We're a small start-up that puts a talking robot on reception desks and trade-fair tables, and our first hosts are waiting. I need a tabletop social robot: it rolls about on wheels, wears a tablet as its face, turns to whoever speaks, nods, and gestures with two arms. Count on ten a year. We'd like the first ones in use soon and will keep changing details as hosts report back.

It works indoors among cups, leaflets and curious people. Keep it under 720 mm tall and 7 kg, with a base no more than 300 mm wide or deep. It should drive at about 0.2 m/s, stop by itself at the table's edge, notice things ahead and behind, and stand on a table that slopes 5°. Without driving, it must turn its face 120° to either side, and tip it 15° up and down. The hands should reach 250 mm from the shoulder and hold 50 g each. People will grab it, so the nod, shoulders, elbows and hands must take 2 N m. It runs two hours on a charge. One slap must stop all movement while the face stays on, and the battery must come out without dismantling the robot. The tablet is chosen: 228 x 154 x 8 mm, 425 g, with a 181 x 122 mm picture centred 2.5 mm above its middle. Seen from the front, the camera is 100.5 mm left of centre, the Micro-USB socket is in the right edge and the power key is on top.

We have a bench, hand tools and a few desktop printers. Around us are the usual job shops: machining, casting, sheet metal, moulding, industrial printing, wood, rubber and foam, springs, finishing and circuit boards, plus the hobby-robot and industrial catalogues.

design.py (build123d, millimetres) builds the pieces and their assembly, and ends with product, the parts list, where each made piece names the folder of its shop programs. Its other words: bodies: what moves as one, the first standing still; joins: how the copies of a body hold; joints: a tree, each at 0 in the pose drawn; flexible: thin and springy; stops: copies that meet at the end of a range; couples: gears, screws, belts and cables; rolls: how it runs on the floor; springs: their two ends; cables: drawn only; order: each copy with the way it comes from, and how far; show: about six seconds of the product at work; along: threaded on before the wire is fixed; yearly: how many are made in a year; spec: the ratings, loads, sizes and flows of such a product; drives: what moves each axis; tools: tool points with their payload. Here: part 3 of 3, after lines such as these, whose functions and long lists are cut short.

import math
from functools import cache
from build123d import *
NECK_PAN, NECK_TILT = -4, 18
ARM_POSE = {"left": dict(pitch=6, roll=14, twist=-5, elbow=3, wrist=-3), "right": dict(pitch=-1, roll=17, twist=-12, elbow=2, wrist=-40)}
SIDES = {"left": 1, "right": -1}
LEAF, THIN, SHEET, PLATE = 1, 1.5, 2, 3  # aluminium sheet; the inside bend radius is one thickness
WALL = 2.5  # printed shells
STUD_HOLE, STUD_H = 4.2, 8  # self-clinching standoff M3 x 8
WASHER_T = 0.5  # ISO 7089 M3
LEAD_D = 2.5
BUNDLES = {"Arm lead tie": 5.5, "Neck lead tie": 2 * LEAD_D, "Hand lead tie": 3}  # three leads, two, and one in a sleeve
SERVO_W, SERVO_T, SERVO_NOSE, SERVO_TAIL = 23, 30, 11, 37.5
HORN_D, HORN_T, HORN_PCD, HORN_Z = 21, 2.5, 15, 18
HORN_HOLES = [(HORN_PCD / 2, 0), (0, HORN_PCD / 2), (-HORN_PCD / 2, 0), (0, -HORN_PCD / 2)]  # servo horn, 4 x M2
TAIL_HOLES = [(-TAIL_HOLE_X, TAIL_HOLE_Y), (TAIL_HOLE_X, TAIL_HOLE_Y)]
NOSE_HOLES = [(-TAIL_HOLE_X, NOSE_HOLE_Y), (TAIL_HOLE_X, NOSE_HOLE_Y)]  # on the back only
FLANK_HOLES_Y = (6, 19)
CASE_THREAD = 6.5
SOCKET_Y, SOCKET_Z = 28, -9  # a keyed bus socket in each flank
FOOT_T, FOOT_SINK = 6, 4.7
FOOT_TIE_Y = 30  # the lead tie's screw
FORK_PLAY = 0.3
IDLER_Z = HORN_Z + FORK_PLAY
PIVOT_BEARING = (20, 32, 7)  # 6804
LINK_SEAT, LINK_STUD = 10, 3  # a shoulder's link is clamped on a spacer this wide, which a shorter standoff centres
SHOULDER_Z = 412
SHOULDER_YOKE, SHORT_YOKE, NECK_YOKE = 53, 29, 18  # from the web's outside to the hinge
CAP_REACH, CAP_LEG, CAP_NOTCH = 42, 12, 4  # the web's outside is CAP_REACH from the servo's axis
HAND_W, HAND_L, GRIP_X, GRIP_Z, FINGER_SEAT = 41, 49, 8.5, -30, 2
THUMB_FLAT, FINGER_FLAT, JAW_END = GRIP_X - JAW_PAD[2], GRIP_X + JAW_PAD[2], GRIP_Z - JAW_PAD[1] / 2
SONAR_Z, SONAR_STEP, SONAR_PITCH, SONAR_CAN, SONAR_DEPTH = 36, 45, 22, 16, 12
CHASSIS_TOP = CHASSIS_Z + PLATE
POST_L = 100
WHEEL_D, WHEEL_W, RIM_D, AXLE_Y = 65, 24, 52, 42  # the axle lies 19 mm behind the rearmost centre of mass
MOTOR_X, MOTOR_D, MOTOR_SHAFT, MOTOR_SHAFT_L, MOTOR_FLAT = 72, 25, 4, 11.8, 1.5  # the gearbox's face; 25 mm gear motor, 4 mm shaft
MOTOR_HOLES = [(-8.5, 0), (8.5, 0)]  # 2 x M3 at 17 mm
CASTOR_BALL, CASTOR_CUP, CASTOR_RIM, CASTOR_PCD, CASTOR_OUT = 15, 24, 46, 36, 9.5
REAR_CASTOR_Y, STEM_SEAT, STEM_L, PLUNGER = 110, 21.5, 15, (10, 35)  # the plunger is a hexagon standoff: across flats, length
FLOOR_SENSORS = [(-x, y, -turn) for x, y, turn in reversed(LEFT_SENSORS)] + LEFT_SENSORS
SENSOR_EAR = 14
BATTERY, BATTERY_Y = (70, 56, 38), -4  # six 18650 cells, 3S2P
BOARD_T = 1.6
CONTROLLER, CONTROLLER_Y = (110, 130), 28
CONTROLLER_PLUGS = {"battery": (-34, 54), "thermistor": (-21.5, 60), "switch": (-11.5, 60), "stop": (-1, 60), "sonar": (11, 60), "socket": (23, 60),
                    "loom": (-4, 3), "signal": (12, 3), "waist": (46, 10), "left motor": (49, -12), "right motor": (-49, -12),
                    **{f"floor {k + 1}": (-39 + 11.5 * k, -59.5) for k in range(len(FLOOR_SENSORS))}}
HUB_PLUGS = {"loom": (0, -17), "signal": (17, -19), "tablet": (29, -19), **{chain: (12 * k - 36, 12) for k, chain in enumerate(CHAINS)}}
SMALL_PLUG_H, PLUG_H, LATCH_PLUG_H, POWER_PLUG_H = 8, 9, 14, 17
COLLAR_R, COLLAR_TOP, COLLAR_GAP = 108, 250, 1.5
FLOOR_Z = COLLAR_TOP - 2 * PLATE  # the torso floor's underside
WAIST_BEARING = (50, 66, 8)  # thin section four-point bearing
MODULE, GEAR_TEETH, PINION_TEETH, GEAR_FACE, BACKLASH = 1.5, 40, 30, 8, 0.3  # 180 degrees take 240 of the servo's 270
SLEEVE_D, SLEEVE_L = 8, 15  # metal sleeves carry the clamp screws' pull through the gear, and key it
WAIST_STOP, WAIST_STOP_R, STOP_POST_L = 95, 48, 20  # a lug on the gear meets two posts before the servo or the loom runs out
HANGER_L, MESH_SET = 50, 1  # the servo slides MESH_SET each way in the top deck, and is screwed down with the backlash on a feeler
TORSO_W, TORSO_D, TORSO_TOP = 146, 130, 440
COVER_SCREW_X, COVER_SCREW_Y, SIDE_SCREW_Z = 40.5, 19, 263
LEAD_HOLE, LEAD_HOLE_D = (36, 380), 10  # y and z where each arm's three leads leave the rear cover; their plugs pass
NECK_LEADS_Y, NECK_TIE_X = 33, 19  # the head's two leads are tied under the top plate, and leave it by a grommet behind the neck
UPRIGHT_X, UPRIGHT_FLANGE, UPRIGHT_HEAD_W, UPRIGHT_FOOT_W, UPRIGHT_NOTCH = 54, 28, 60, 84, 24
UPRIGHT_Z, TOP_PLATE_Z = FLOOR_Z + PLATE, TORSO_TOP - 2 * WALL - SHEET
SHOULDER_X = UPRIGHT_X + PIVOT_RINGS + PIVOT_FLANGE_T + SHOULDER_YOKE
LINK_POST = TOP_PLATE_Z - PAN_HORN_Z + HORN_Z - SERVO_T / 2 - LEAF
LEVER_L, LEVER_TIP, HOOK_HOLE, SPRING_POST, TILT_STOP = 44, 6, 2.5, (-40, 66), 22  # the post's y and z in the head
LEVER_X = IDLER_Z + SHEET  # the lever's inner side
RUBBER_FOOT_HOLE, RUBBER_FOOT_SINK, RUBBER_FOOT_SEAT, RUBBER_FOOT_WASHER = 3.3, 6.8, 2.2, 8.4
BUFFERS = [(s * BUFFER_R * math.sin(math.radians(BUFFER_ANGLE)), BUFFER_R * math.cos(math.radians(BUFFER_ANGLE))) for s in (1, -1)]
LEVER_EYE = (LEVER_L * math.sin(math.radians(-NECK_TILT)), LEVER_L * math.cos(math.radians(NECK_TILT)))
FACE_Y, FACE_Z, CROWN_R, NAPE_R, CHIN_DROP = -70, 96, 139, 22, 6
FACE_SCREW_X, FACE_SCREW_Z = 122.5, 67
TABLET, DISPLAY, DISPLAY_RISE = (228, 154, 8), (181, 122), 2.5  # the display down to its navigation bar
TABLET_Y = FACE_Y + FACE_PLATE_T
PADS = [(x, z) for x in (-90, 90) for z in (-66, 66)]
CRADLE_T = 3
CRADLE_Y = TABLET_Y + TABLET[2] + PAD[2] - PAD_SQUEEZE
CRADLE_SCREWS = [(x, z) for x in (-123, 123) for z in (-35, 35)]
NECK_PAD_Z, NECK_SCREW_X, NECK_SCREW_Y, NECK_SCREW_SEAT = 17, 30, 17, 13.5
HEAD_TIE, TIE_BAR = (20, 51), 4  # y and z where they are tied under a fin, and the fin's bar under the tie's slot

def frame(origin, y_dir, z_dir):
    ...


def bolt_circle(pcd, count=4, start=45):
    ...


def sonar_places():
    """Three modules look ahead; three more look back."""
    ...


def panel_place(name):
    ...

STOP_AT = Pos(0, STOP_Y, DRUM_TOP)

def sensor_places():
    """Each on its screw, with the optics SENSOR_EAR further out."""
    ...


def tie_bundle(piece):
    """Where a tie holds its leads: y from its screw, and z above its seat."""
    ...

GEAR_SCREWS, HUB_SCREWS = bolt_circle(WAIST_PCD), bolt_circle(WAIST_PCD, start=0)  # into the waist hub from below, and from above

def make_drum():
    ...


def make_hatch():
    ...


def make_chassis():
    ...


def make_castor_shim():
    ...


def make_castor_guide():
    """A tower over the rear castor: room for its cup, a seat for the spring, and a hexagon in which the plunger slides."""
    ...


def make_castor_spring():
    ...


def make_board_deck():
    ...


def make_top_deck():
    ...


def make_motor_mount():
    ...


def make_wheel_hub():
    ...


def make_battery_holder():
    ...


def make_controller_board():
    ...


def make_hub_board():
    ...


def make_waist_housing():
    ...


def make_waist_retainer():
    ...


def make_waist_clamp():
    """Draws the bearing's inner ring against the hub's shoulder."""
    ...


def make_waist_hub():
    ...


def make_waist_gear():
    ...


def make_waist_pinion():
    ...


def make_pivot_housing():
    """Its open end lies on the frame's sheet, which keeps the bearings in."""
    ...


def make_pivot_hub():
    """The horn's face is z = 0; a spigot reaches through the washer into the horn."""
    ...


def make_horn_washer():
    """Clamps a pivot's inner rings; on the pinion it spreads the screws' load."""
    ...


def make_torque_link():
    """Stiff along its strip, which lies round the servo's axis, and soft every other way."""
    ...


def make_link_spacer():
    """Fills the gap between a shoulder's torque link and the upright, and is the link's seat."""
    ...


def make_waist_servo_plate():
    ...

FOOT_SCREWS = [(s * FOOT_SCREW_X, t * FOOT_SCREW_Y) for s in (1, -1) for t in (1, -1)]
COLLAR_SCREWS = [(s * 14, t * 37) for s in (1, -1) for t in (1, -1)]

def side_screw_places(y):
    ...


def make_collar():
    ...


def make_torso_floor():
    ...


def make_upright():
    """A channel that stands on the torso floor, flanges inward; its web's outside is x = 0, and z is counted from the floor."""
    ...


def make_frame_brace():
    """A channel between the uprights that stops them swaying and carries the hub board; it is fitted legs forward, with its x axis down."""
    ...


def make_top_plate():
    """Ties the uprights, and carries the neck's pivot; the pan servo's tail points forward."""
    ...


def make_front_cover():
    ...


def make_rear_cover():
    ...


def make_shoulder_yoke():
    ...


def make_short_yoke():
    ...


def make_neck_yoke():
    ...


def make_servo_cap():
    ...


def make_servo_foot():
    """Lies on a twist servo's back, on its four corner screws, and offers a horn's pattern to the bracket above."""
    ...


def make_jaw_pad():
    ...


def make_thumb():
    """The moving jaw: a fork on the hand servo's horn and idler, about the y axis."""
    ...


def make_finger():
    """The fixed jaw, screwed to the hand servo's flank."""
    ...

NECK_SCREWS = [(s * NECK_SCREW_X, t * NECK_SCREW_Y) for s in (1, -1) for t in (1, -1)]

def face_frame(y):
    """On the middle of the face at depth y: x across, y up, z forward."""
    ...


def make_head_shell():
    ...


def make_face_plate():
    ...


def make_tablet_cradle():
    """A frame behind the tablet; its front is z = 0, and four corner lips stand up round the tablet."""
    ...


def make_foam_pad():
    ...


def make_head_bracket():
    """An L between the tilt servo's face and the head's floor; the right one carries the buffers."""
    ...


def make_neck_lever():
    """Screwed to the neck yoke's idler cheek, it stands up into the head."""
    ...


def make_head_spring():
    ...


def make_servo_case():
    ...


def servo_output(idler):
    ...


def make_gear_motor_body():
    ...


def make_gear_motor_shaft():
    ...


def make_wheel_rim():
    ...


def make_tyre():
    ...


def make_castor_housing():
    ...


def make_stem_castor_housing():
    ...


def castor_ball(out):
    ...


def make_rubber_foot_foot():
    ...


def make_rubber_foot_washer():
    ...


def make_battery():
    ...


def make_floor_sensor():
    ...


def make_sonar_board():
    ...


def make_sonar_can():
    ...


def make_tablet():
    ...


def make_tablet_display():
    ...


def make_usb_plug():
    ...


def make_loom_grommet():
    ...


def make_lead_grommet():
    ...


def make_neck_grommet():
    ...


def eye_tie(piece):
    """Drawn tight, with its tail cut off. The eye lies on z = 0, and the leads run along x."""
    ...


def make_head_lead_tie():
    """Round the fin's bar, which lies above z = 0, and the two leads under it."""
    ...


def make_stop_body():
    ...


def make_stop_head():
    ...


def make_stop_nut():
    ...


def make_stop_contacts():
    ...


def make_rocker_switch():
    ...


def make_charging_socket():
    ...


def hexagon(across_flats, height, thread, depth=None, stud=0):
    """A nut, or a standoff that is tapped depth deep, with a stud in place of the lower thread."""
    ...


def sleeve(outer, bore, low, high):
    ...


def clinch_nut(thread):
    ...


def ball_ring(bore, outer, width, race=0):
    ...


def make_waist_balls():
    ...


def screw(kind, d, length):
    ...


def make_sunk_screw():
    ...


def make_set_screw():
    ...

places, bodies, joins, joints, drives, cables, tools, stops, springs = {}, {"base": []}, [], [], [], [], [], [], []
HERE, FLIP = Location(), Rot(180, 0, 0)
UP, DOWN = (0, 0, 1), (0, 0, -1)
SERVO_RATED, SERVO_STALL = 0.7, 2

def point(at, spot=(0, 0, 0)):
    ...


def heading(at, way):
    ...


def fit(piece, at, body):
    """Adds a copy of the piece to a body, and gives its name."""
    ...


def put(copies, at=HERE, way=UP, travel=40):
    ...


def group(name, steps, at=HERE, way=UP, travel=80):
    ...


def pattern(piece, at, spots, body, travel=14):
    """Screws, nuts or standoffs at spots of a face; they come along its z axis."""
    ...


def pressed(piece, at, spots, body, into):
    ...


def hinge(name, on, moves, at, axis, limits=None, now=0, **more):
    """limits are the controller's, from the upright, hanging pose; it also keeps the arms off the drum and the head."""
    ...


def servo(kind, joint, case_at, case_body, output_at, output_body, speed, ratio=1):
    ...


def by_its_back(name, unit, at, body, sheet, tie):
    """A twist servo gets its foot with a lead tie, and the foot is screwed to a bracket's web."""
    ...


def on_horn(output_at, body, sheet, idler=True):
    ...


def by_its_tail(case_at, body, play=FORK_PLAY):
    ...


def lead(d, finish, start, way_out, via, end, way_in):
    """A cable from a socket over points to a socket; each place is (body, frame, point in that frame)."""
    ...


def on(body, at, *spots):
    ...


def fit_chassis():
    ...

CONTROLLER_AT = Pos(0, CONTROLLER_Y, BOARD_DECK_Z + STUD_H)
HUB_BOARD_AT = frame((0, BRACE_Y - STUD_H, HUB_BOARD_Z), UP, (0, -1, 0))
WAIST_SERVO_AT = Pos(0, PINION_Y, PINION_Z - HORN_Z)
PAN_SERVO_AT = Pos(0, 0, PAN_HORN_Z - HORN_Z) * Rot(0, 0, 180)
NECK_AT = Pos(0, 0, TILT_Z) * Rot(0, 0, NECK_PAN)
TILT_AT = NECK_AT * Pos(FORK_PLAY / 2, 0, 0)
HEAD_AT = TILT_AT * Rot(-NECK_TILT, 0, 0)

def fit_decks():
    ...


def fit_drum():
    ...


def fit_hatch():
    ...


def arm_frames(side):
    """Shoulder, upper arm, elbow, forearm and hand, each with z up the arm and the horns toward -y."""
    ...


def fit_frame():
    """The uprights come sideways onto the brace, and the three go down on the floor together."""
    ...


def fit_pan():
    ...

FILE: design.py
def fit_torso():
    floor, collar = fit("Torso floor", Pos(0, 0, FLOOR_Z), "torso"), fit("Collar", Pos(0, 0, COLLAR_TOP), "torso")
    grommet, under = fit("Loom grommet", Pos(0, 0, UPRIGHT_Z), "torso"), Pos(0, 0, FLOOR_Z) * FLIP
    joins.append([grommet, floor, "press"])
    lugs = [at * Pos(0, 0, -WALL) for y in (COVER_SCREW_Y, -COVER_SCREW_Y) for at in side_screw_places(y)]
    return [*group("torso floor", [put(floor), pressed("Clinch nut M4", under, FOOT_SCREWS, "torso", floor), pressed("Clinch nut M3", under, COLLAR_SCREWS, "torso", floor)]),
            pattern("Screw M4x10 with thread lock", Pos(0, 0, UPRIGHT_Z), HUB_SCREWS, "torso"), put(grommet, travel=15),
            *group("collar", [put(collar), *[pressed("Insert M3", at, [(0, 0)], "torso", collar) for at in lugs]]),
            pattern("Screw M3x8", Pos(0, 0, COLLAR_TOP), COLLAR_SCREWS, "torso"),
            *fit_frame(),
            pattern("Screw M4x10 with thread lock", Pos(0, 0, UPRIGHT_Z + SHEET), FOOT_SCREWS, "torso"),
            *fit_pan()]  # loom, arm leads and head leads are plugged into the hub board now; the last two hang out of the covers


def fit_covers():
    rear, front = fit("Rear cover", HERE, "torso"), fit("Front cover", HERE, "torso")
    grommets = [pattern("Lead grommet", frame((s * (TORSO_W / 2 - WALL), *LEAD_HOLE), UP, (-s, 0, 0)), [(0, 0)], "torso", 10) for s in (1, -1)]
    joins.extend([step["put"][0], rear, "snap"] for step in grommets)
    steps, behind = [], group("rear cover", [put(rear), *grommets])
    behind[1] = {"put": behind[1]["put"], "path": [[0, 45, 0], [0, 0, 15], [0, 75, 0]]}  # over the stop button
    for cover, side in ((behind, 1), ([put(front, way=(0, -1, 0), travel=120)], -1)):
        y = side * COVER_SCREW_Y
        steps += [*cover,
                  pattern("Screw M3x12", Pos(0, y, TORSO_TOP), [(s * COVER_SCREW_X, 0) for s in (1, -1)], "torso"),
                  *[pattern("Screw M3x8", at, [(0, 0)], "torso") for at in side_screw_places(y)]]
    return steps


def fit_arm(side):
    s, pose = SIDES[side], ARM_POSE[side]
    shoulder, upper, elbow, fore, hand = arm_frames(side)
    links = [f"{side} {link}" for link in ("shoulder", "upper arm", "elbow link", "forearm", "hand", "thumb")]
    names = [f"{side} {axis}" for axis in ("shoulder pitch", "shoulder roll", "arm twist", "elbow", "wrist", "grip")]
    hinge(names[0], "torso", links[0], shoulder * Pos(s * (UPRIGHT_X + PIVOT_BEARING[2] - SHOULDER_X), 0, 0), (-1, 0, 0), (-45, 110), pose["pitch"])
    hinge(names[1], links[0], links[1], upper, (0, -s, 0), (10, 90), pose["roll"])
    hinge(names[2], links[1], links[2], elbow * Pos(0, 0, CAP_REACH), UP, (-90, 90), pose["twist"], after={names[1]: 20 - pose["roll"]})  # the arm first swings 20 degrees out, or the wrist servo's tail meets the drum
    hinge(names[3], links[2], links[3], elbow, (0, s, 0), (0, 110), pose["elbow"], after={names[0]: 30, names[2]: s * 75})  # the upper arm first lifts and twists, or the hand meets the drum
    hinge(names[4], links[3], links[4], hand * Pos(0, 0, CAP_REACH), UP, (-90, 90), pose["wrist"])
    hinge(names[5], links[4], links[5], hand, (0, s, 0), (-1, 60))  # the last degree squeezes the pads
    shift = Pos(0, -FORK_PLAY / 2, 0)  # a hinge servo lies against the front of its forks
    tail_down, tail_up = (shift * frame((0, 0, 0), tail, (0, -1, 0)) for tail in (DOWN, UP))
    below = lambda web: frame((0, 0, -web - FOOT_T - SERVO_T / 2), (0, 1, 0), DOWN)  # a twist servo under a web
    over = frame((0, 0, CAP_REACH + HORN_Z), (0, 1, 0), DOWN)  # the horn that carries a cap
    cap, outward = Pos(0, 0, CAP_REACH) * FLIP, hand * Rot(0, 0, 90 - 90 * s)
    roll = servo("Hinge", names[1], upper * tail_down, links[1], shoulder * tail_down, links[0], 120)
    twist = servo("Twist", names[2], upper * below(CAP_REACH), links[1], elbow * over, links[2], 150)
    bend = servo("Hinge", names[3], elbow * tail_up, links[2], fore * tail_up, links[3], 150)
    wrist = servo("Twist", names[4], fore * below(SHORT_YOKE), links[3], hand * over, links[4], 150)
    grip = servo("Hinge", names[5], hand * tail_up, links[4], hand * tail_up, links[5], 150)
    flank = hand * shift * Rot(0, 0, 90 - 90 * s)
    finger, thumb = fit("Finger", flank, links[4]), fit("Thumb", outward, links[5])
    tools.append({"on": finger, "at": point(outward, (GRIP_X, 0, GRIP_Z)), "payload_kg": 0.05})

    def padded(jaw, x, way, body):
        at = outward * frame((x, 0, GRIP_Z), UP, (way, 0, 0))
        pad = fit("Jaw pad", at, body)
        joins.append([pad, jaw, "glue"])
        return [put(jaw), put(pad, at, UP, 10)]

    forearm = group(f"{side} forearm", [
        put(fit("Short yoke", fore * Pos(0, 0, -SHORT_YOKE), links[3])),
        *by_its_back(names[4], wrist, fore * below(SHORT_YOKE), links[3], SHEET, "Hand lead tie"),
        put(fit("Servo cap", hand * cap, links[4]), hand, DOWN), *on_horn(hand * over, links[4], THIN, idler=False),
        put(grip, hand, DOWN), *by_its_tail(hand * tail_up, links[4]),
        *group(f"{side} thumb", padded(thumb, THUMB_FLAT, 1, links[5]), hand, DOWN, 40), *on_horn(hand * tail_up, links[5], THIN),
        *group(f"{side} finger", padded(finger, FINGER_FLAT, -1, links[4]), outward, (1, 0, 0), 40),
        pattern("Screw M2x6", flank * frame((SERVO_W / 2 + FINGER_SEAT, 0, 0), UP, (1, 0, 0)), [(0, z) for z in FLANK_HOLES_Y], links[4])], fore, DOWN, 40)
    arm = group(f"{side} arm", [
        put(fit("Servo cap", upper * Pos(0, 0, -CAP_REACH), links[1])),
        *by_its_back(names[2], twist, upper * below(CAP_REACH), links[1], THIN, "Arm lead tie"),
        put(roll, upper), *by_its_tail(upper * tail_down, links[1]),
        put(fit("Servo cap", elbow * cap, links[2]), elbow, DOWN), *on_horn(elbow * over, links[2], THIN, idler=False),
        put(bend, elbow, DOWN), *by_its_tail(elbow * tail_up, links[2]),
        *forearm, *on_horn(fore * tail_up, links[3], SHEET)], shoulder, (s, 0, 0))
    return [*arm, *on_horn(shoulder * tail_down, links[0], SHEET)]


def fit_balance():
    """The lever comes down from inside the head onto the idler cheek, and the spring is hooked in through the face."""
    lever = TILT_AT * frame((-LEVER_X, 0, 0), UP, (-1, 0, 0))
    eye, post = (HEAD_AT * Pos(-LEVER_X - SHEET / 2, *end) for end in (LEVER_EYE, SPRING_POST))
    spring = fit("Head spring", Location(Plane(eye.position, z_dir=post.position - eye.position)), "neck")
    springs.append({"copy": spring, "from": ["neck", point(eye)], "to": ["head", point(post)]})
    way_in = lambda *moves: [heading(HEAD_AT, move) for move in moves]
    return [{"put": [fit("Neck lever", lever, "neck")], "path": way_in((0, 0, 55), (20, 0, 0), (0, -130, 0))},
            pattern("Screw M2x6", lever * Pos(0, 0, SHEET), HORN_HOLES, "neck", 8),
            {"put": [spring], "path": way_in((20, 0, 20), (0, -100, 0))}]


def fit_head():
    upright = frame((0, 0, 0), UP, (1, 0, 0))
    tablet, cradle, plate = (HEAD_AT * face_frame(y) for y in (TABLET_Y, CRADLE_Y, FACE_Y))
    hinge("neck tilt", "neck", "head", NECK_AT, (-1, 0, 0), (-20, 20), NECK_TILT)
    mount = [put(servo("Hinge", "neck tilt", HEAD_AT * upright, "head", TILT_AT * upright, "neck", 60))]
    for s in (1, -1):
        at = HEAD_AT * frame((s * SERVO_T / 2, 0, NECK_PAD_Z), (-s, 0, 0), UP)
        bracket = fit("Head bracket", at, "head")
        nuts = [(t * NECK_SCREW_Y, SERVO_T / 2 - NECK_SCREW_X) for t in (1, -1)]
        steps = [put(bracket), pressed("Clinch nut M3", at * Pos(0, 0, THIN), nuts, "head", bracket)]
        if s < 0:
            inner, outer = (HEAD_AT * frame((-x, 0, 0), UP, (way, 0, 0)) for x, way in ((SERVO_T / 2, 1), (SERVO_T / 2 + THIN, -1)))
            steps += [pressed("Clinch nut M3", inner, BUFFERS, "head", bracket),
                      put([fit(part, outer * Pos(*spot) * FLIP, "head") for spot in BUFFERS for part in ("Buffer", "Buffer washer")], outer, UP, 15),
                      pattern("Screw M3x6", outer * Pos(0, 0, RUBBER_FOOT_SEAT), BUFFERS, "head")]
        mount += group(f"head bracket {s}", steps, HEAD_AT, (s, 0, 0), 20)
    mount = group("tilt servo", mount + by_its_tail(HEAD_AT * upright, "head", play=0))
    mount[1] = {"put": mount[1]["put"], "path": [heading(HEAD_AT, (0, 0, 70)), heading(HEAD_AT, (0, -130, 0))]}
    shell, carrier = fit("Head shell", HEAD_AT, "head"), fit("Tablet cradle", cradle, "head")
    pads = pattern("Foam pad", cradle, PADS, "head")
    joins.extend([pad, carrier, "glue"] for pad in pads["put"])
    screen = [fit("Tablet", tablet, "head"), fit("Tablet display", tablet, "head")]
    plug = fit("Charging plug", tablet * Pos(TABLET[0] / 2, 0, -TABLET[2] / 2), "head")
    joins.append([plug, screen[0], "press"])  # the plug's latch springs hold it
    top, bottom = ([(s * FACE_SCREW_X, z) for s in (1, -1)] for z in (FACE_SCREW_Z, -FACE_SCREW_Z))
    tie = fit("Head lead tie", HEAD_AT * Pos(0, *HEAD_TIE), "head")
    joins.append([tie, shell, "tie"])
    # The head goes on open. Its two leads come up through the floor, and are tied and plugged through the face, which is closed last
    return [*group("head", [
        put(shell),
        pressed("Insert M3", cradle * Pos(0, 0, -CRADLE_T), CRADLE_SCREWS, "head", shell),
        pressed("Insert M3", tablet, top, "head", shell), pressed("Insert M2", tablet, bottom, "head", shell),
        *mount, pattern("Screw M3x8", HEAD_AT * Pos(0, 0, NECK_SCREW_SEAT) * FLIP, NECK_SCREWS, "head")], NECK_AT),
        *on_horn(TILT_AT * upright, "neck", SHEET, idler=False), {"put": [tie], "in_place": "tied"}, *fit_balance(),
        *group("cradle", [put(carrier), pads], cradle), pattern("Screw M3x8", cradle, CRADLE_SCREWS, "head", 22),
        *group("tablet", [put(screen), put(plug, tablet, (1, 0, 0), 12)], tablet),
        put(fit("Face plate", tablet, "head"), tablet),
        pattern("Washer M3", plate, top, "head"), pattern("Screw M3x6", plate * Pos(0, 0, WASHER_T), top, "head"),
        pattern("Black screw M2x6", plate, bottom, "head")]

def lay_cables():
    black, red = "black rubber", "red plastic"
    base, torso = (lambda *spots: on("base", HERE, *spots)), (lambda *spots: on("torso", HERE, *spots))
    plug = lambda name, x=0, z=PLUG_H: ("base", CONTROLLER_AT, (CONTROLLER_PLUGS[name][0] + x, CONTROLLER_PLUGS[name][1], BOARD_T + z))
    hub = lambda name, x=0, z=PLUG_H: ("torso", HUB_BOARD_AT, (HUB_PLUGS[name][0] + x, HUB_PLUGS[name][1], BOARD_T + z))
    tab = lambda name, x, depth: ("base", panel_place(name), (x, 0, -depth))
    pack = lambda x, z=30: ("base", HERE, (x, BATTERY_Y + BATTERY[1] / 2, CHASSIS_TOP + z))
    socket = lambda body, at, x: (body, at, (x * SERVO_W / 2, SOCKET_Y, SOCKET_Z))
    back, ahead = (0, 1, 0), (0, -1, 0)
    for s, finish in ((1, red), (-1, black)):
        x = CONTROLLER_PLUGS["battery"][0] + s * 3.6
        inlet = ("base", CONTROLLER_AT, (x, CONTROLLER[1] / 2 - 4.5, BOARD_T + 4))
        lead(3.5, finish, pack(s * 2), back, base((s * 2, 42, 50), (s * 2 - 8, 72, 76), (x + 4, 116, 92), (x, 127, 112), (x, 114, 127)), inlet, ahead)
        lead(3.5, finish, plug("loom", s * 3.6, POWER_PLUG_H), UP, base((s * 3 - 3, 26, 158), (s * 2.5, 6, 178), (s * 2.5, 0, 202)) + torso((s * 2.5, -2, 248), (s * 3.6, -24, 268), (s * 3.6, -34, 283)),
             hub("loom", s * 3.6, POWER_PLUG_H), DOWN)
        # The hatch's leads hang in loops, long enough to lay it down behind the drum and unplug them
        lead(1.5, finish, tab("switch", -s * 3.5, 17.1), DOWN, base((s * 2 - 20, 124, 168), (s * 2 - 14, 122, 130), (s * 2 - 14, 124, 92), (s * 2 - 12, 114, 82), (s * 2 - 11, 106, 100), (s * 2 - 10, 104, 140), (s * 1.5 - 11.5, 94, 152)), plug("switch", s * 1.5, LATCH_PLUG_H), DOWN)
        lead(1.5, black, ("base", STOP_AT, (s * 4.4, 0, -34)), DOWN, base((s * 3, 127, 180), (s * 2, 104, 162), (s * 1.5 - 1, 91, 150)), plug("stop", s * 1.25), DOWN)
    lead(2, black, pack(0, 25), back, base((0, 52, 39), (-4, 70, 44), (-10, 92, 62), (-19, 108, 100), (-20, 106, 136), (-21, 96, 148)), plug("thermistor", z=SMALL_PLUG_H), DOWN)
    lead(3, black, tab("socket", 0, 13), DOWN, base((23, 127, 166), (28, 126, 130), (34, 128, 92), (34, 116, 78), (30, 106, 98), (25, 105, 138), (23, 96, 153)), plug("socket", z=LATCH_PLUG_H), DOWN)
    lead(2.5, black, plug("signal"), UP, base((11, 27, 152), (2, 10, 176), (0, 5, 202)) + torso((0, 4, 248), (12, -10, 266), (17, -20, 280)), hub("signal"), DOWN)
    for side, s in SIDES.items():
        lead(3.5, black, base((s * (MOTOR_X - 61), AXLE_Y, WHEEL_D / 2 + 14.5))[0], UP, base((s * 30, AXLE_Y - 4, 76), (s * 72, 26, 92), (s * 86, 17, 120), (s * 68, 16, 148)), plug(f"{side} motor"), DOWN)
    sonars = sonar_places()
    port = lambda k, x: ("base", sonars[k], (x * 14, 0, -SONAR_DEPTH - 7))
    # The sonar chain starts at the rear, where a hand reaches its plug through the hatch
    lead(3.2, black, plug("sonar"), UP, base((11, 97, 150), (12, 109, 134), (16, 106, 92), (44, 96, 62), (66, 104, 42)), port(3, 1), UP)
    for start, via, end in ((3, [(102, 92, 50), (115, 70, 72), (114, -15, 70), (90, -57, 50)], 2), (2, [(35, -89, 38)], 1), (1, [(-35, -89, 38)], 0),
                            (0, [(-90, -57, 50), (-114, -15, 70), (-115, 70, 72), (-102, 92, 50)], 5), (5, [(-58, 116, 46), (-26, 118, 42)], 4)):
        lead(3.2, black, port(start, -1), DOWN, base(*via), port(end, 1), UP)
    ways = [[(28, -121, 24), (25, -113, 36), (25, -105, 62)], [(80, -75, 25), (66, -75, 62)], [(104, 112, 25), (82, 92, 44), (62, 56, 84), (48, -44, 96)]]
    for k, ((x, _, _), at, way) in enumerate(zip(FLOOR_SENSORS, sensor_places(), ways[::-1] + ways)):
        start, u = ("base", at, (0, 7 - SENSOR_EAR, CHASSIS_TOP + 6)), CONTROLLER_PLUGS[f"floor {k + 1}"][0]
        via = [(math.copysign(a, x), b, c) for a, b, c in way]
        lead(2, black, start, back, base(*via, (u, -60, 112), (u, -52, 142), (u, -38, 147)), plug(f"floor {k + 1}", z=SMALL_PLUG_H), DOWN)
    lead(2.5, black, plug("waist"), UP, base((46, 46, 152), (42, 74, 176), (28, 80, 176)), socket("base", WAIST_SERVO_AT, 1), (-1, 0, 0))
    lead(2.5, black, hub("neck"), UP, torso((0, -18, 331), (4, -46, 356), (21, -48, 380), (23, -34, 390)), socket("torso", PAN_SERVO_AT, -1), (-1, 0, 0))
    # The neck's loop is 105 mm long from the grommet to the head's tie; nodding and turned right round, it spans 81
    head, tilt = (lambda *spots: on("head", HEAD_AT, *spots)), HEAD_AT * frame((0, 0, 0), UP, (1, 0, 0))
    tied_z, (fin_y, fin_z) = TOP_PLATE_Z - tie_bundle("Neck lead tie")[1], (HEAD_TIE[0], HEAD_TIE[1] - LEAD_D / 2)

    def neck(side):
        u = side * LEAD_D / 2
        rise = [(24, 400), (36, 412), (34, 423), (NECK_TIE_X + 5, tied_z), (NECK_TIE_X - 5, tied_z), (4, 429), (0, TOP_PLATE_Z + 4)]
        loop = [(-2, 2 * u + 36, 6), (1, 1.5 * u + 45, 19), (5, 0.5 * u + 58, 27), (4, 63, 39), (1, 54, fin_z - 1.5), (0, 40, fin_z), (0, fin_y + 4, fin_z), (0, fin_y - 4, fin_z)]
        return torso(*[(x, NECK_LEADS_Y + u, z) for x, z in rise]) + head(*[(x + u, y, z) for x, y, z in loop])

    lead(LEAD_D, black, socket("torso", PAN_SERVO_AT, 1), (-1, 0, 0), torso((-23, -34, 390), (-21, -48, 380), (-8, -40, 366), (-3, -8, 366), (2, 22, 382)) + neck(-1) + head((-3, -6, 49), (-6, -25, 47), (-9, -28, 37), (-9, -21, 29)),
         socket("head", tilt, -1), (1, 0, 0))
    lead(LEAD_D, black, hub("tablet", z=SMALL_PLUG_H), UP, torso((28, -20, 298), (16, -34, 326), (8, -20, 358), (6, 26, 378)) + neck(1) + head((8, 0, 50), (30, -16, 56), (106, -33, 70), (121, -55, 72)),
         ("head", HEAD_AT * face_frame(TABLET_Y), (TABLET[0] / 2 + 5, -13.5, -TABLET[2] / 2)), back)
    for side, s in SIDES.items():
        shoulder, upper, elbow, fore, hand = arm_frames(side)
        a, b, c, d, t = (lambda *spots, body=body, at=at: on(body, at, *[(s * x, y, z) for x, y, z in spots])
                         for body, at in ((f"{side} upper arm", upper), (f"{side} elbow link", elbow), (f"{side} forearm", fore), (f"{side} hand", hand), ("torso", HERE)))
        x, z, flank, out, into = UPRIGHT_X - SHEET - HORN_Z + SOCKET_Z, SHOULDER_Z - SOCKET_Y, SERVO_W / 2, (s, 0, 0), (-s, 0, 0)
        twist, wrist = (-web - FOOT_T - SERVO_T / 2 - SOCKET_Z for web in (CAP_REACH, SHORT_YOKE))
        face = -SOCKET_Z - FORK_PLAY / 2
        arm_tie, hand_tie = ((FOOT_TIE_Y + tie_bundle(tie)[0], tie_bundle(tie)[1] - web) for tie, web in (("Arm lead tie", CAP_REACH), ("Hand lead tie", SHORT_YOKE)))

        def service_loop(k, droop, standing=()):
            """The k-th lead of the bundle from inside the grommet through the arm's tie. Its loop is 165 mm long, and spans 109 with the arm raised right up."""
            (v, w), turn = bolt_circle(3, 3, 90)[k], math.radians(droop)
            swung = lambda end, rows: [(u, end[0] + v + reach * math.cos(turn), end[1] + w - reach * math.sin(turn)) for u, reach in rows]
            loop = t(*standing) or t(*swung(LEAD_HOLE, [(88, 7), (88, 21), (88, 40), (89, 54), (102, 61)])) + a(*swung(arm_tie, [(-24, 52), (-16, 38), (-20, 16), (-16, 3)]))
            return t(*swung(LEAD_HOLE, [(u, 0) for u in (54, 62, 68, 74, 78)])) + loop + a(*swung(arm_tie, [(-5, 0), (5, 0)]))

        lead(LEAD_D, black, hub(f"{side} shoulder"), UP, t((12, -16, 329), (22, -26, 352), (x, -26, z - 7)), t((x, -flank, z))[0], back)
        standing = [(89, 44, 389), (92, 54, 424), (108, 56, 440), (122, 53, 425), (115, 53, 402), (118, 50, 380)] if s < 0 else ()  # the right arm's first loop stands up
        lead(LEAD_D, black, t((x, flank, z))[0], back, t((29, 26, 384), (42, 35, 382)) + service_loop(0, 5, standing) + a((15, 37, -33), (21, 25, -31), (20, 13, -29)), a((flank, face, -SOCKET_Y))[0], into)
        lead(LEAD_D, black, hub(f"{side} elbow"), UP, t((25, -14, 329), (29, -10, 352), (32, 18, 364), (42, 33, 376)) + service_loop(1, 55) + a((16, 39, -39), (21, 33, -47)), a((flank, SOCKET_Y, twist))[0], into)
        lead(LEAD_D, black, a((-flank, SOCKET_Y, twist))[0], into, a((-22, 34, -58), (-24, 46, -73)) + b((-24, 37, 33), (-24, 17, 29)), b((-flank, face, SOCKET_Y))[0], out)
        # The elbow's loop is 170 mm long from tie to tie, and spans 129 with the arm twisted right round
        elbow_loop = a((16, 48, -40), (21, 60, -53), (18, 76, -76)) + b((18, 82, 18), (23, 73, -4)) + c((24, 57, -18), (17, 44, -23), (5, *hand_tie), (-5, *hand_tie))
        lead(LEAD_D, black, hub(f"{side} hand"), UP, t((36, -14, 329), (38, -10, 352), (37, 20, 360), (43, 37, 374)) + service_loop(2, 30) + elbow_loop + c((-16, 40, -26), (-23, 35, -32), (-21, 30, -39)), c((-flank, SOCKET_Y, wrist))[0], out)
        lead(LEAD_D, black, c((flank, SOCKET_Y, wrist))[0], out, c((22, 32, -42), (24, 48, -54)) + d((26, 38, 34), (19, 14, 28)), d((flank, face, SOCKET_Y))[0], into)


order = [*fit_chassis(), *fit_decks(), *fit_drum(), *fit_hatch(), *fit_torso(), *fit_covers(), *fit_arm("left"), *fit_arm("right"), *fit_head()]
lay_cables()


def copies(piece, shape):
    return [at * shape for at in places[piece]]


if __name__ == "__main__":
    assembly = Compound(children=[
        *copies("Drum", make_drum()),  # Drum
        *copies("Hatch", make_hatch()),  # Hatch
        *copies("Chassis", make_chassis()),  # Chassis
        *copies("Castor shim", make_castor_shim()),  # Castor shim
        *copies("Castor guide", make_castor_guide()),  # Castor guide
        *copies("Castor spring", make_castor_spring()),  # Castor spring
        *copies("Board deck", make_board_deck()),  # Board deck
        *copies("Top deck", make_top_deck()),  # Top deck
        *copies("Motor mount", make_motor_mount()),  # Motor mount
        *copies("Wheel hub", make_wheel_hub()),  # Wheel hub
        *copies("Battery holder", make_battery_holder()),  # Battery holder
        *copies("Controller board", make_controller_board()),  # Controller board
        *copies("Waist housing", make_waist_housing()),  # Waist housing
        *copies("Waist retainer", make_waist_retainer()),  # Waist retainer
        *copies("Waist hub", make_waist_hub()),  # Waist hub
        *copies("Waist clamp", make_waist_clamp()),  # Waist clamp
        *copies("Waist gear", make_waist_gear()),  # Waist gear
        *copies("Waist pinion", make_waist_pinion()),  # Waist pinion
        *copies("Waist servo plate", make_waist_servo_plate()),  # Waist servo plate
        *copies("Collar", make_collar()),  # Collar
        *copies("Torso floor", make_torso_floor()),  # Torso floor
        *copies("Upright", make_upright()),  # Upright
        *copies("Hub board", make_hub_board()),  # Hub board
        *copies("Frame brace", make_frame_brace()),  # Frame brace
        *copies("Pivot housing", make_pivot_housing()),  # Pivot housing
        *copies("Pivot hub", make_pivot_hub()),  # Pivot hub
        *copies("Horn washer", make_horn_washer()),  # Horn washer
        *copies("Torque link", make_torque_link()),  # Torque link
        *copies("Link spacer", make_link_spacer()),  # Link spacer
        *copies("Top plate", make_top_plate()),  # Top plate
        *copies("Front cover", make_front_cover()),  # Front cover
        *copies("Rear cover", make_rear_cover()),  # Rear cover
        *copies("Shoulder yoke", make_shoulder_yoke()),  # Shoulder yoke
        *copies("Short yoke", make_short_yoke()),  # Short yoke
        *copies("Neck yoke", make_neck_yoke()),  # Neck yoke
        *copies("Neck lever", make_neck_lever()),  # Neck lever
        *copies("Head spring", make_head_spring()),  # Head spring
        *copies("Servo cap", make_servo_cap()),  # Servo cap
        *copies("Servo foot", make_servo_foot()),  # Servo foot
        *copies("Thumb", make_thumb()),  # Thumb
        *copies("Finger", make_finger()),  # Finger
        *copies("Jaw pad", make_jaw_pad()),  # Jaw pad
        *copies("Head bracket", make_head_bracket()),  # Head bracket
        *copies("Head shell", make_head_shell()),  # Head shell
        *copies("Tablet cradle", make_tablet_cradle()),  # Tablet cradle
        *copies("Foam pad", make_foam_pad()),  # Foam pad
        *copies("Face plate", make_face_plate()),  # Face plate
        *copies("Tablet", make_tablet()),  # Tablet
        *copies("Tablet display", make_tablet_display()),  # Tablet display
        *copies("Gear motor body", make_gear_motor_body()),  # Gear motor body
        *copies("Gear motor shaft", make_gear_motor_shaft()),  # Gear motor shaft
        *copies("Wheel rim", make_wheel_rim()),  # Wheel rim
        *copies("Tyre", make_tyre()),  # Tyre
        *copies("Castor housing", make_castor_housing()),  # Castor housing
        *copies("Castor ball", castor_ball(CASTOR_OUT)),  # Castor ball
        *copies("Rear castor housing", make_stem_castor_housing()),  # Rear castor housing
        *copies("Rear castor ball", castor_ball(STEM_SEAT)),  # Rear castor ball
        *copies("Battery", make_battery()),  # Battery
        *copies("Floor sensor", make_floor_sensor()),  # Floor sensor
        *copies("Sonar board", make_sonar_board()),  # Sonar board
        *copies("Sonar can", make_sonar_can()),  # Sonar can
        *copies("Buffer", make_rubber_foot_foot()),  # Buffer
        *copies("Buffer washer", make_rubber_foot_washer()),  # Buffer washer
        *copies("Charging socket", make_charging_socket()),  # Charging socket
        *copies("Loom grommet", make_loom_grommet()),  # Loom grommet
        *copies("Lead grommet", make_lead_grommet()),  # Lead grommet
        *copies("Neck grommet", make_neck_grommet()),  # Neck grommet
        *copies("Arm lead tie", eye_tie("Arm lead tie")),  # Arm lead tie
        *copies("Hand lead tie", eye_tie("Hand lead tie")),  # Hand lead tie
        *copies("Neck lead tie", eye_tie("Neck lead tie")),  # Neck lead tie
        *copies("Head lead tie", make_head_lead_tie()),  # Head lead tie
        *copies("Charging plug", make_usb_plug()),  # Charging plug
        *copies("Main switch", make_rocker_switch()),  # Main switch
        *copies("Stop button body", make_stop_body()),  # Stop button body
        *copies("Stop button head", make_stop_head()),  # Stop button head
        *copies("Stop button nut", make_stop_nut()),  # Stop button nut
        *copies("Stop button contacts", make_stop_contacts()),  # Stop button contacts
        *copies("Hinge servo case", make_servo_case()),  # Hinge servo case
        *copies("Hinge servo output", servo_output(idler=True)),  # Hinge servo output
        *copies("Twist servo case", make_servo_case()),  # Twist servo case
        *copies("Twist servo output", servo_output(idler=False)),  # Twist servo output
        *copies("Waist bearing outer ring", ball_ring(60.4, *WAIST_BEARING[1:], 58)),  # Waist bearing outer ring
        *copies("Waist bearing inner ring", ball_ring(WAIST_BEARING[0], 55.6, WAIST_BEARING[2], 58)),  # Waist bearing inner ring
        *copies("Waist bearing balls", make_waist_balls()),  # Waist bearing balls
        *copies("Pivot bearing outer ring", ball_ring(24, *PIVOT_BEARING[1:])),  # Pivot bearing outer ring
        *copies("Pivot bearing inner ring", ball_ring(PIVOT_BEARING[0], 23.8, PIVOT_BEARING[2])),  # Pivot bearing inner ring
        *copies("Lower spacer", hexagon(7, POST_L, 4, 8)),  # Lower spacer
        *copies("Upper spacer", hexagon(7, POST_L, 4, 8, stud=8)),  # Upper spacer
        *copies("Standoff M3x50", hexagon(5.5, HANGER_L, 3, 8)),  # Standoff M3x50
        *copies("Standoff M3x18", hexagon(5.5, LINK_POST, 3, 8)),  # Standoff M3x18
        *copies("Standoff M6x35", hexagon(*PLUNGER, 6, STEM_L + 1)),  # Standoff M6x35
        *copies("Sleeve M4x15", sleeve(SLEEVE_D, 4.3, 0, SLEEVE_L)),  # Sleeve M4x15
        *copies("Sleeve M4x20", sleeve(SLEEVE_D, 4.3, 0, STOP_POST_L)),  # Sleeve M4x20
        *copies("Nut M8x1", hexagon(13, 4, 8)),  # Nut M8x1
        *copies("Clinch nut M3", clinch_nut(3)),  # Clinch nut M3
        *copies("Clinch nut M4", clinch_nut(4)),  # Clinch nut M4
        *copies("Clinch standoff M3x8", sleeve(STUD_HOLE, 3, 0, STUD_H)),  # Clinch standoff M3x8
        *copies("Clinch standoff M3x3", sleeve(STUD_HOLE, 3, 0, LINK_STUD)),  # Clinch standoff M3x3
        *copies("Insert M3", sleeve(4, 3, -4, 0)),  # Insert M3
        *copies("Insert M2", sleeve(3, 2, -3, 0)),  # Insert M2
        *copies("Large washer M4", sleeve(12, 4.3, 0, 1)),  # Large washer M4
        *copies("Large washer M6", sleeve(18, 6.4, 0, 1.6)),  # Large washer M6
        *copies("Washer M3", sleeve(7, 3.2, 0, WASHER_T)),  # Washer M3
        *copies("Set screw M3x8", make_set_screw()),  # Set screw M3x8
        *copies("Tapping screw 2.2x6.5", screw("TAPPING", 2.2, 6.5)),  # Tapping screw 2.2x6.5
        *copies("Black screw M2x6", screw("ISO7045", 2, 6)),  # Black screw M2x6
        *copies("Black screw M3x8", screw("ISO7380", 3, 8)),  # Black screw M3x8
        *copies("Sunk screw M2x10", make_sunk_screw()),  # Sunk screw M2x10
        *copies("Screw M2x4", screw("ISO7045", 2, 4)),  # Screw M2x4
        *copies("Screw M2x6", screw("ISO7045", 2, 6)),  # Screw M2x6
        *copies("Screw M2x8", screw("ISO7045", 2, 8)),  # Screw M2x8
        *copies("Screw M2x25", screw("ISO7045", 2, 25)),  # Screw M2x25
        *copies("Screw M3x6", screw("ISO7380", 3, 6)),  # Screw M3x6
        *copies("Screw M3x8", screw("ISO7380", 3, 8)),  # Screw M3x8
        *copies("Screw M3x10", screw("ISO7380", 3, 10)),  # Screw M3x10
        *copies("Screw M3x12", screw("ISO7380", 3, 12)),  # Screw M3x12
        *copies("Screw M3x20", screw("ISO7380", 3, 20)),  # Screw M3x20
        *copies("Screw M4x10 with thread lock", screw("ISO7380", 4, 10)),  # Screw M4x10 with thread lock
        *copies("Screw M4x25 with thread lock", screw("ISO7380", 4, 25)),  # Screw M4x25 with thread lock
        *copies("Screw M6x10 with thread lock", screw("ISO7380", 6, 10)),  # Screw M6x10 with thread lock
    ])


def made(material, finish, name):
    return {"folder": name.lower().replace(" ", "_"), "material": material, "finish": finish}


def tapped(d, pitch, start, end, male=False):
    return {"male": male, "d": d, "pitch": pitch, "from": list(start), "to": list(end)}


def unit(name, material, finish, grams, threads=()):
    return {"bought": name, "material": material, "finish": finish, "grams": grams, **({"threads": list(threads)} if threads else {})}


def standoff(d, pitch, length, grams, stud=0, depth=8):
    lower = tapped(d, pitch, (0, 0, -1), (0, 0, -stud), True) if stud else tapped(d, pitch, (0, 0, 0), (0, 0, depth))
    name = f"male-female hexagon standoff M{d} x {length} + {stud}, brass" if stud else f"hexagon standoff M{d} x {length:g}, female-female, brass"
    return unit(name, "brass", "brass", grams, [lower, tapped(d, pitch, (0, 0, length), (0, 0, length - depth))])


HALF = SERVO_T / 2
CASE_THREADS = ([tapped(2, 0.4, (x, y, s * HALF), (x, y, s * (HALF - CASE_THREAD))) for x, y in TAIL_HOLES for s in (1, -1)]
                + [tapped(2, 0.4, (x, y, -HALF), (x, y, CASE_THREAD - HALF)) for x, y in NOSE_HOLES]
                + [tapped(2, 0.4, (s * SERVO_W / 2, y, 0), (s * (SERVO_W / 2 - 5), y, 0)) for y in FLANK_HOLES_Y for s in (1, -1)])
HORN_THREADS, IDLER_THREADS = ([tapped(2, 0.4, (x, y, s * z), (x, y, s * (z - HORN_T))) for x, y in HORN_HOLES] for s, z in ((1, HORN_Z), (-1, IDLER_Z)))
SERVO = "serial bus servo 11.1 V, 2 N m and 1.5 A at stall, metal gears, two ball bearings, potentiometer, 270 deg, with horn"
GEAR_MOTOR = "gear motor 25 mm, 12 V, 100:1, 60 rpm, 0.5 N m, magnetic encoder, suppression capacitors"
WHEEL, CASTOR = "robot wheel 65 x 24 with rubber tyre", "ball castor 15, flange 46 with 3 screws, steel ball, 50 kg"
STEM_CASTOR, RUBBER_FOOT = "ball castor with stem 15, M6 x 15, nylon ball, 10 kg", "rubber foot 12 x 6, screw hole M3, 3 kg"
BEARING, SONAR = "thin section bearing 50 x 66 x 8, four-point, 5 kN", "ultrasonic range sensor module, I2C, 3.3 V, 16 mm cans"
STOP, SCREEN = "emergency stop button 16 mm, 30 mm head, twist release, 1 NC", "tablet 8.9 inch with camera, microphone, speakers and radio"
MADE = {
    ("PA12", "#1d1c1b paint"): ["Drum", "Collar", "Hatch", "Front cover", "Rear cover", "Head shell"],
    ("PA12", "black plastic"): ["Thumb", "Finger", "Tablet cradle", "Battery holder", "Castor guide"],
    ("PA12", "white plastic"): ["Waist gear", "Waist pinion"],
    ("aluminium 5052-H32", "black anodised"): ["Shoulder yoke", "Short yoke", "Neck yoke", "Neck lever", "Servo cap", "Servo foot", "Head bracket", "Top plate"],
    ("aluminium 5052-H32", "aluminium"): ["Chassis", "Castor shim", "Board deck", "Top deck", "Motor mount", "Waist retainer", "Waist clamp", "Waist servo plate", "Torso floor", "Upright",
                                          "Frame brace", "Horn washer", "Torque link", "Link spacer"],
    ("aluminium 6061-T6", "aluminium"): ["Wheel hub", "Waist housing", "Waist hub"],
    ("aluminium 6061-T6", "black anodised"): ["Pivot housing", "Pivot hub"],
    ("stainless steel 304", "stainless steel"): ["Castor spring", "Head spring"],
    ("rubber", "black rubber"): ["Jaw pad"],
    ("acrylic", "white plastic"): ["Face plate"],
    ("foam", "dark grey foam"): ["Foam pad"],
    ("FR4", "green plastic"): ["Controller board", "Hub board"],
}

product = {
    "name": "Tabletop social robot with a tablet face",
    "yearly": 10,
    "pieces": {
        **{name: made(*kind, name) for kind, names in MADE.items() for name in names},
        "Hinge servo case": unit(SERVO + " and floating idler", "PA6-GF30", "black plastic", 39, CASE_THREADS),
        "Hinge servo output": unit(SERVO + " and floating idler", "aluminium", "aluminium", 8, HORN_THREADS + IDLER_THREADS),
        "Twist servo case": unit(SERVO, "PA6-GF30", "black plastic", 39, CASE_THREADS),
        "Twist servo output": unit(SERVO, "aluminium", "black anodised", 6, HORN_THREADS),
        "Gear motor body": unit(GEAR_MOTOR, "steel", "zinc steel", 100, [tapped(3, 0.5, (x, y, 0), (x, y, -6)) for x, y in MOTOR_HOLES]),
        "Gear motor shaft": unit(GEAR_MOTOR, "steel", "ground steel", 4),
        "Wheel rim": unit(WHEEL, "PA6", "white plastic", 13),
        "Tyre": unit(WHEEL, "rubber", "black rubber", 24),
        "Castor housing": unit(CASTOR, "zinc steel", "zinc steel", 47.4),
        "Castor ball": unit(CASTOR, "bearing steel", "chrome", 13.8),
        "Rear castor housing": unit(STEM_CASTOR, "zinc steel", "zinc steel", 38.4, [tapped(6, 1, (0, 0, 0), (0, 0, STEM_L), True)]),
        "Rear castor ball": unit(STEM_CASTOR, "PA6", "white nylon", 2),
        "Buffer": unit(RUBBER_FOOT, "rubber", "black rubber", 0.54),
        "Buffer washer": unit(RUBBER_FOOT, "zinc steel", "zinc steel", 0.37),
        "Waist bearing outer ring": unit(BEARING, "bearing steel", "ground steel", 29.2),
        "Waist bearing inner ring": unit(BEARING, "bearing steel", "ground steel", 25.4),
        "Waist bearing balls": unit(BEARING, "steel balls in a brass cage", "brass", 7.8),
        "Pivot bearing outer ring": {"bought": "BEARING 6804"},
        "Pivot bearing inner ring": {"bought": "BEARING 6804"},
        "Battery": unit("lithium-ion battery pack 3S2P, 11.1 V 5.2 Ah, 30 A, with protection board, thermistor and XT60 plug", "lithium cells", "blue plastic", 300),
        "Sonar board": unit(SONAR, "FR4", "black plastic", 6),
        "Sonar can": unit(SONAR, "aluminium", "aluminium", 1.5),
        "Floor sensor": unit("infrared floor sensor 3.3 V", "ABS", "black plastic", 3),
        "Tablet": unit(SCREEN, "glass and plastic", "black plastic", 365),
        "Tablet display": unit(SCREEN, "glass", "#b3c0e6 plastic", 60),
        "Charging plug": unit("angled Micro-USB plug on its lead, 5 V", "PVC", "black plastic", 3),
        "Stop button body": unit(STOP, "PA6", "black plastic", 5, [tapped(16, 1, (0, 0, -9.5), (0, 0, -0.5), True)]),
        "Stop button head": unit(STOP, "PA6", "red plastic", 6),
        "Stop button nut": unit(STOP, "PA6", "grey plastic", 1.5, [tapped(16, 1, (0, 0, -5.9), (0, 0, -2))]),
        "Stop button contacts": unit(STOP, "PA6", "grey plastic", 5),
        "Main switch": unit("snap-in main switch with rocker, 1-pole, 10 A, for a 2.5 mm panel", "PA6", "black plastic", 4),
        "Loom grommet": unit("push-in sleeve grommet for a 25 mm hole", "rubber", "black rubber", 2.5),
        "Lead grommet": unit("split sleeve grommet for a 10 mm hole, grips a 5.5 mm bundle", "rubber", "black rubber", 0.5),
        "Neck grommet": {**unit("rubber grommet for a 12 mm hole, 12 x 8, 2 mm panel", "rubber", "black rubber", 0.95), "flexible": True},
        **{name: unit(f"screw-mount nylon tie 3.6 x 150, 180 N, closed on {d:g} mm and cut off", "pa66", "black plastic", 0.81) for name, d in BUNDLES.items()},
        "Head lead tie": {**unit("cable tie 2.5 x 100, nylon, 80 N", "pa66", "black plastic", 0.3), "flexible": True},
        "Sleeve M4x15": unit("aluminium round spacer M4 x 15, plain, outside 8", "aluminium", "aluminium", 1.5),
        "Sleeve M4x20": unit("aluminium round spacer M4 x 20, plain, outside 8", "aluminium", "aluminium", 1.9),
        "Large washer M4": unit("large washer ISO7093 M4, 12 x 1, zinc steel", "zinc steel", "zinc steel", 0.8),
        "Large washer M6": unit("large washer ISO7093 M6, 18 x 1.6, zinc steel", "zinc steel", "zinc steel", 2.8),
        "Charging socket": {"bought": "JACK 5.5x2.1"},
        "Lower spacer": standoff(4, 0.7, POST_L, 34),
        "Upper spacer": standoff(4, 0.7, POST_L, 36, stud=8),
        "Standoff M3x50": standoff(3, 0.5, HANGER_L, 10.4),
        "Standoff M3x18": standoff(3, 0.5, LINK_POST, 3.2),
        "Standoff M6x35": standoff(6, 1, PLUNGER[1], 19, depth=STEM_L + 1),
        # Machine screws are all fitted with medium thread lock, but for those of the acrylic face plate, the covers and the hatch
        **{f"Screw M2x{n}": {"bought": f"ISO7045 M2x{n}", "finish": "stainless steel"} for n in (4, 6, 8)},
        "Screw M2x25": unit("pan head screw DIN 7985 M2 x 25, A2", "stainless steel", "stainless steel", 0.7, [tapped(2, 0.4, (0, 0, 0), (0, 0, -25), True)]),
        **{f"Screw M3x{n}": {"bought": f"ISO7380 M3x{n}", "finish": "stainless steel"} for n in (6, 8, 10, 12, 20)},
        **{f"Screw M4x{n} with thread lock": {"bought": f"ISO7380 M4x{n}", "finish": "stainless steel"} for n in (10, 25)},
        **{f"Clinch nut M{n}": {"bought": f"CLINCH M{n}"} for n in (3, 4)},
        **{f"Clinch standoff M3x{n}": {"bought": f"STANDOFF M3x{n}"} for n in (LINK_STUD, STUD_H)},
        "Nut M8x1": {"bought": "ISO4035 M8x1"},
        "Screw M6x10 with thread lock": {"bought": "ISO7380 M6x10", "finish": "stainless steel"},
        "Sunk screw M2x10": {"bought": "ISO10642 M2x10", "finish": "stainless steel"},
        "Black screw M3x8": {"bought": "ISO7380 M3x8", "finish": "blackened steel"},
        "Black screw M2x6": {"bought": "ISO7045 M2x6", "finish": "blackened steel"},
        "Tapping screw 2.2x6.5": {"bought": "TAPPING 2.2x6.5"},
        "Set screw M3x8": {"bought": "ISO4026 M3x8"},
        "Insert M3": {"bought": "INSERT M3x4"},
        "Insert M2": {"bought": "INSERT M2x3"},
        "Washer M3": {"bought": "ISO7089 M3"},
    },
    "bodies": bodies,
    "joins": joins,
    "joints": joints,
    "stops": stops,
    "springs": springs,
    "couples": [{"follows": "waist pinion", "drive": "waist", "ratio": -GEAR_TEETH / PINION_TEETH, "between": ["Waist pinion-1", "Waist gear-1"]}],
    "drives": drives,
    "tools": tools,
    "rolls": {"along": [0, -1, 0], "wheels": [["left wheel", "Tyre-1"], ["right wheel", "Tyre-2"], ["left castor", "Castor ball-1"], ["right castor", "Castor ball-2"],
                                              ["rear castor", "Rear castor ball-1"]]},
    # Rails
    #   Battery, 11.1 V, 30 A: pack with its own cut-out, XT60 plug J1, blade fuse F3. Every other rail leaves it through a fuse or the stop circuit.
    #   Motor rail, 11.1 V, 26.3 A with every drive stalled (15 servos of 1.5 A, two bridges of 1.9 A), 9 A at rated torque: over transistor Q1 and
    #     the 30 A relay K1 in series. The stop button (J2) opens both. The controller closes K1 dry, then ramps Q1 up at 7 A; it reads each of them
    #     and the button, and after a stop it closes neither until it is reset from the tablet.
    #   Switched rail: from the adapter while one is in, else from the pack over the 3 A fuse F4, through the main switch (J14) to the converters.
    #   5 V, 2 A: converter U1; feeds the radio controller A1 and the stop loop.
    #   Tablet's 5 V, 2 A: short-proof converter U7, through the loom. A fault in that lead leaves the controller and the relay up.
    #   3.3 V, 0.2 A: regulator U5; feeds sonars, floor sensors and wheel encoders.
    #   Charging, 17 to 24 V from a 19 V 3 A adapter: socket, J15, 3 A fuse F5, blocking diode D9, charger U6 (2 A, 12.6 V, three hours' timer,
    #     the pack's thermistor on J16), fuse F4. The socket is dead without an adapter, and the controller holds the wheels while one is in.
    # Loads and inputs
    #   Wheel motors and their encoders: bridges U2 and U3, six-way leads on J3 and J4.
    #   Waist servo: bus lead on J6, 2 A fuse. Loom through the waist hub to the hub board: 21 A on XT60 plug J5 and AWG 14; bus and 5 V on J17.
    #   Seven chains of two servos, 3 A each at stall, each with its own AWG 22 lead, 3 A plug and 3 A fuse on the hub board:
    #     pitch and roll, twist and elbow, wrist and grip of each arm; pan and tilt.
    #   Six sonars: one I2C chain on J7. Floor sensors: J8 to J13. Every servo has its own driver and potentiometer; none has a brake.
    # Plugs: on each board, two sockets are alike only where their pins are alike, so that no lead fits where it would do harm
    #   Main switch Micro-Fit 2, charging socket VH 2, stop button XA 2, thermistor PH 2, bus and 5 V XH 2, sonars XH 4, wheel motors XH 6,
    #   servos XH 3, floor sensors PH 3; on the hub board the tablet has PH 2.
    "cables": cables,
    "order": order,
    "show": [
        {"move": {"roll": 150, "neck tilt": -14, "left shoulder roll": 12, "right shoulder roll": 10}, "seconds": 1.2},
        {"move": {"waist": 20, "neck pan": 25, "right shoulder pitch": 85, "right arm twist": -70, "right elbow": 70, "right wrist": 40, "right grip": 50,
                  "left shoulder pitch": 35, "left arm twist": 80, "left elbow": 55}, "seconds": 1.5},
        {"move": {"right arm twist": -35, "right grip": 0, "neck tilt": -28, "left wrist": 70, "left grip": 50}, "seconds": 0.7},
        {"move": {"right arm twist": -75, "right grip": 50, "neck tilt": -8, "left shoulder roll": 45}, "seconds": 0.7},
        {"move": {"waist": -20, "neck pan": -25, "right shoulder roll": 45, "left grip": 0}, "seconds": 1.2},
        {"move": {**{joint["name"]: 0 for joint in joints if "range" in joint}, "roll": 0}, "seconds": 1.7},
    ],
    "spec": {"grams": 6000, "size": [None, None, 645], "volts": 11.1, "watts": 25, "run_hours": 2,
             "loads": [{"joint": joint, "newton_metres": SERVO_STALL} for joint in ("neck tilt", "left shoulder pitch", "left shoulder roll", "left elbow", "left grip")]},
}
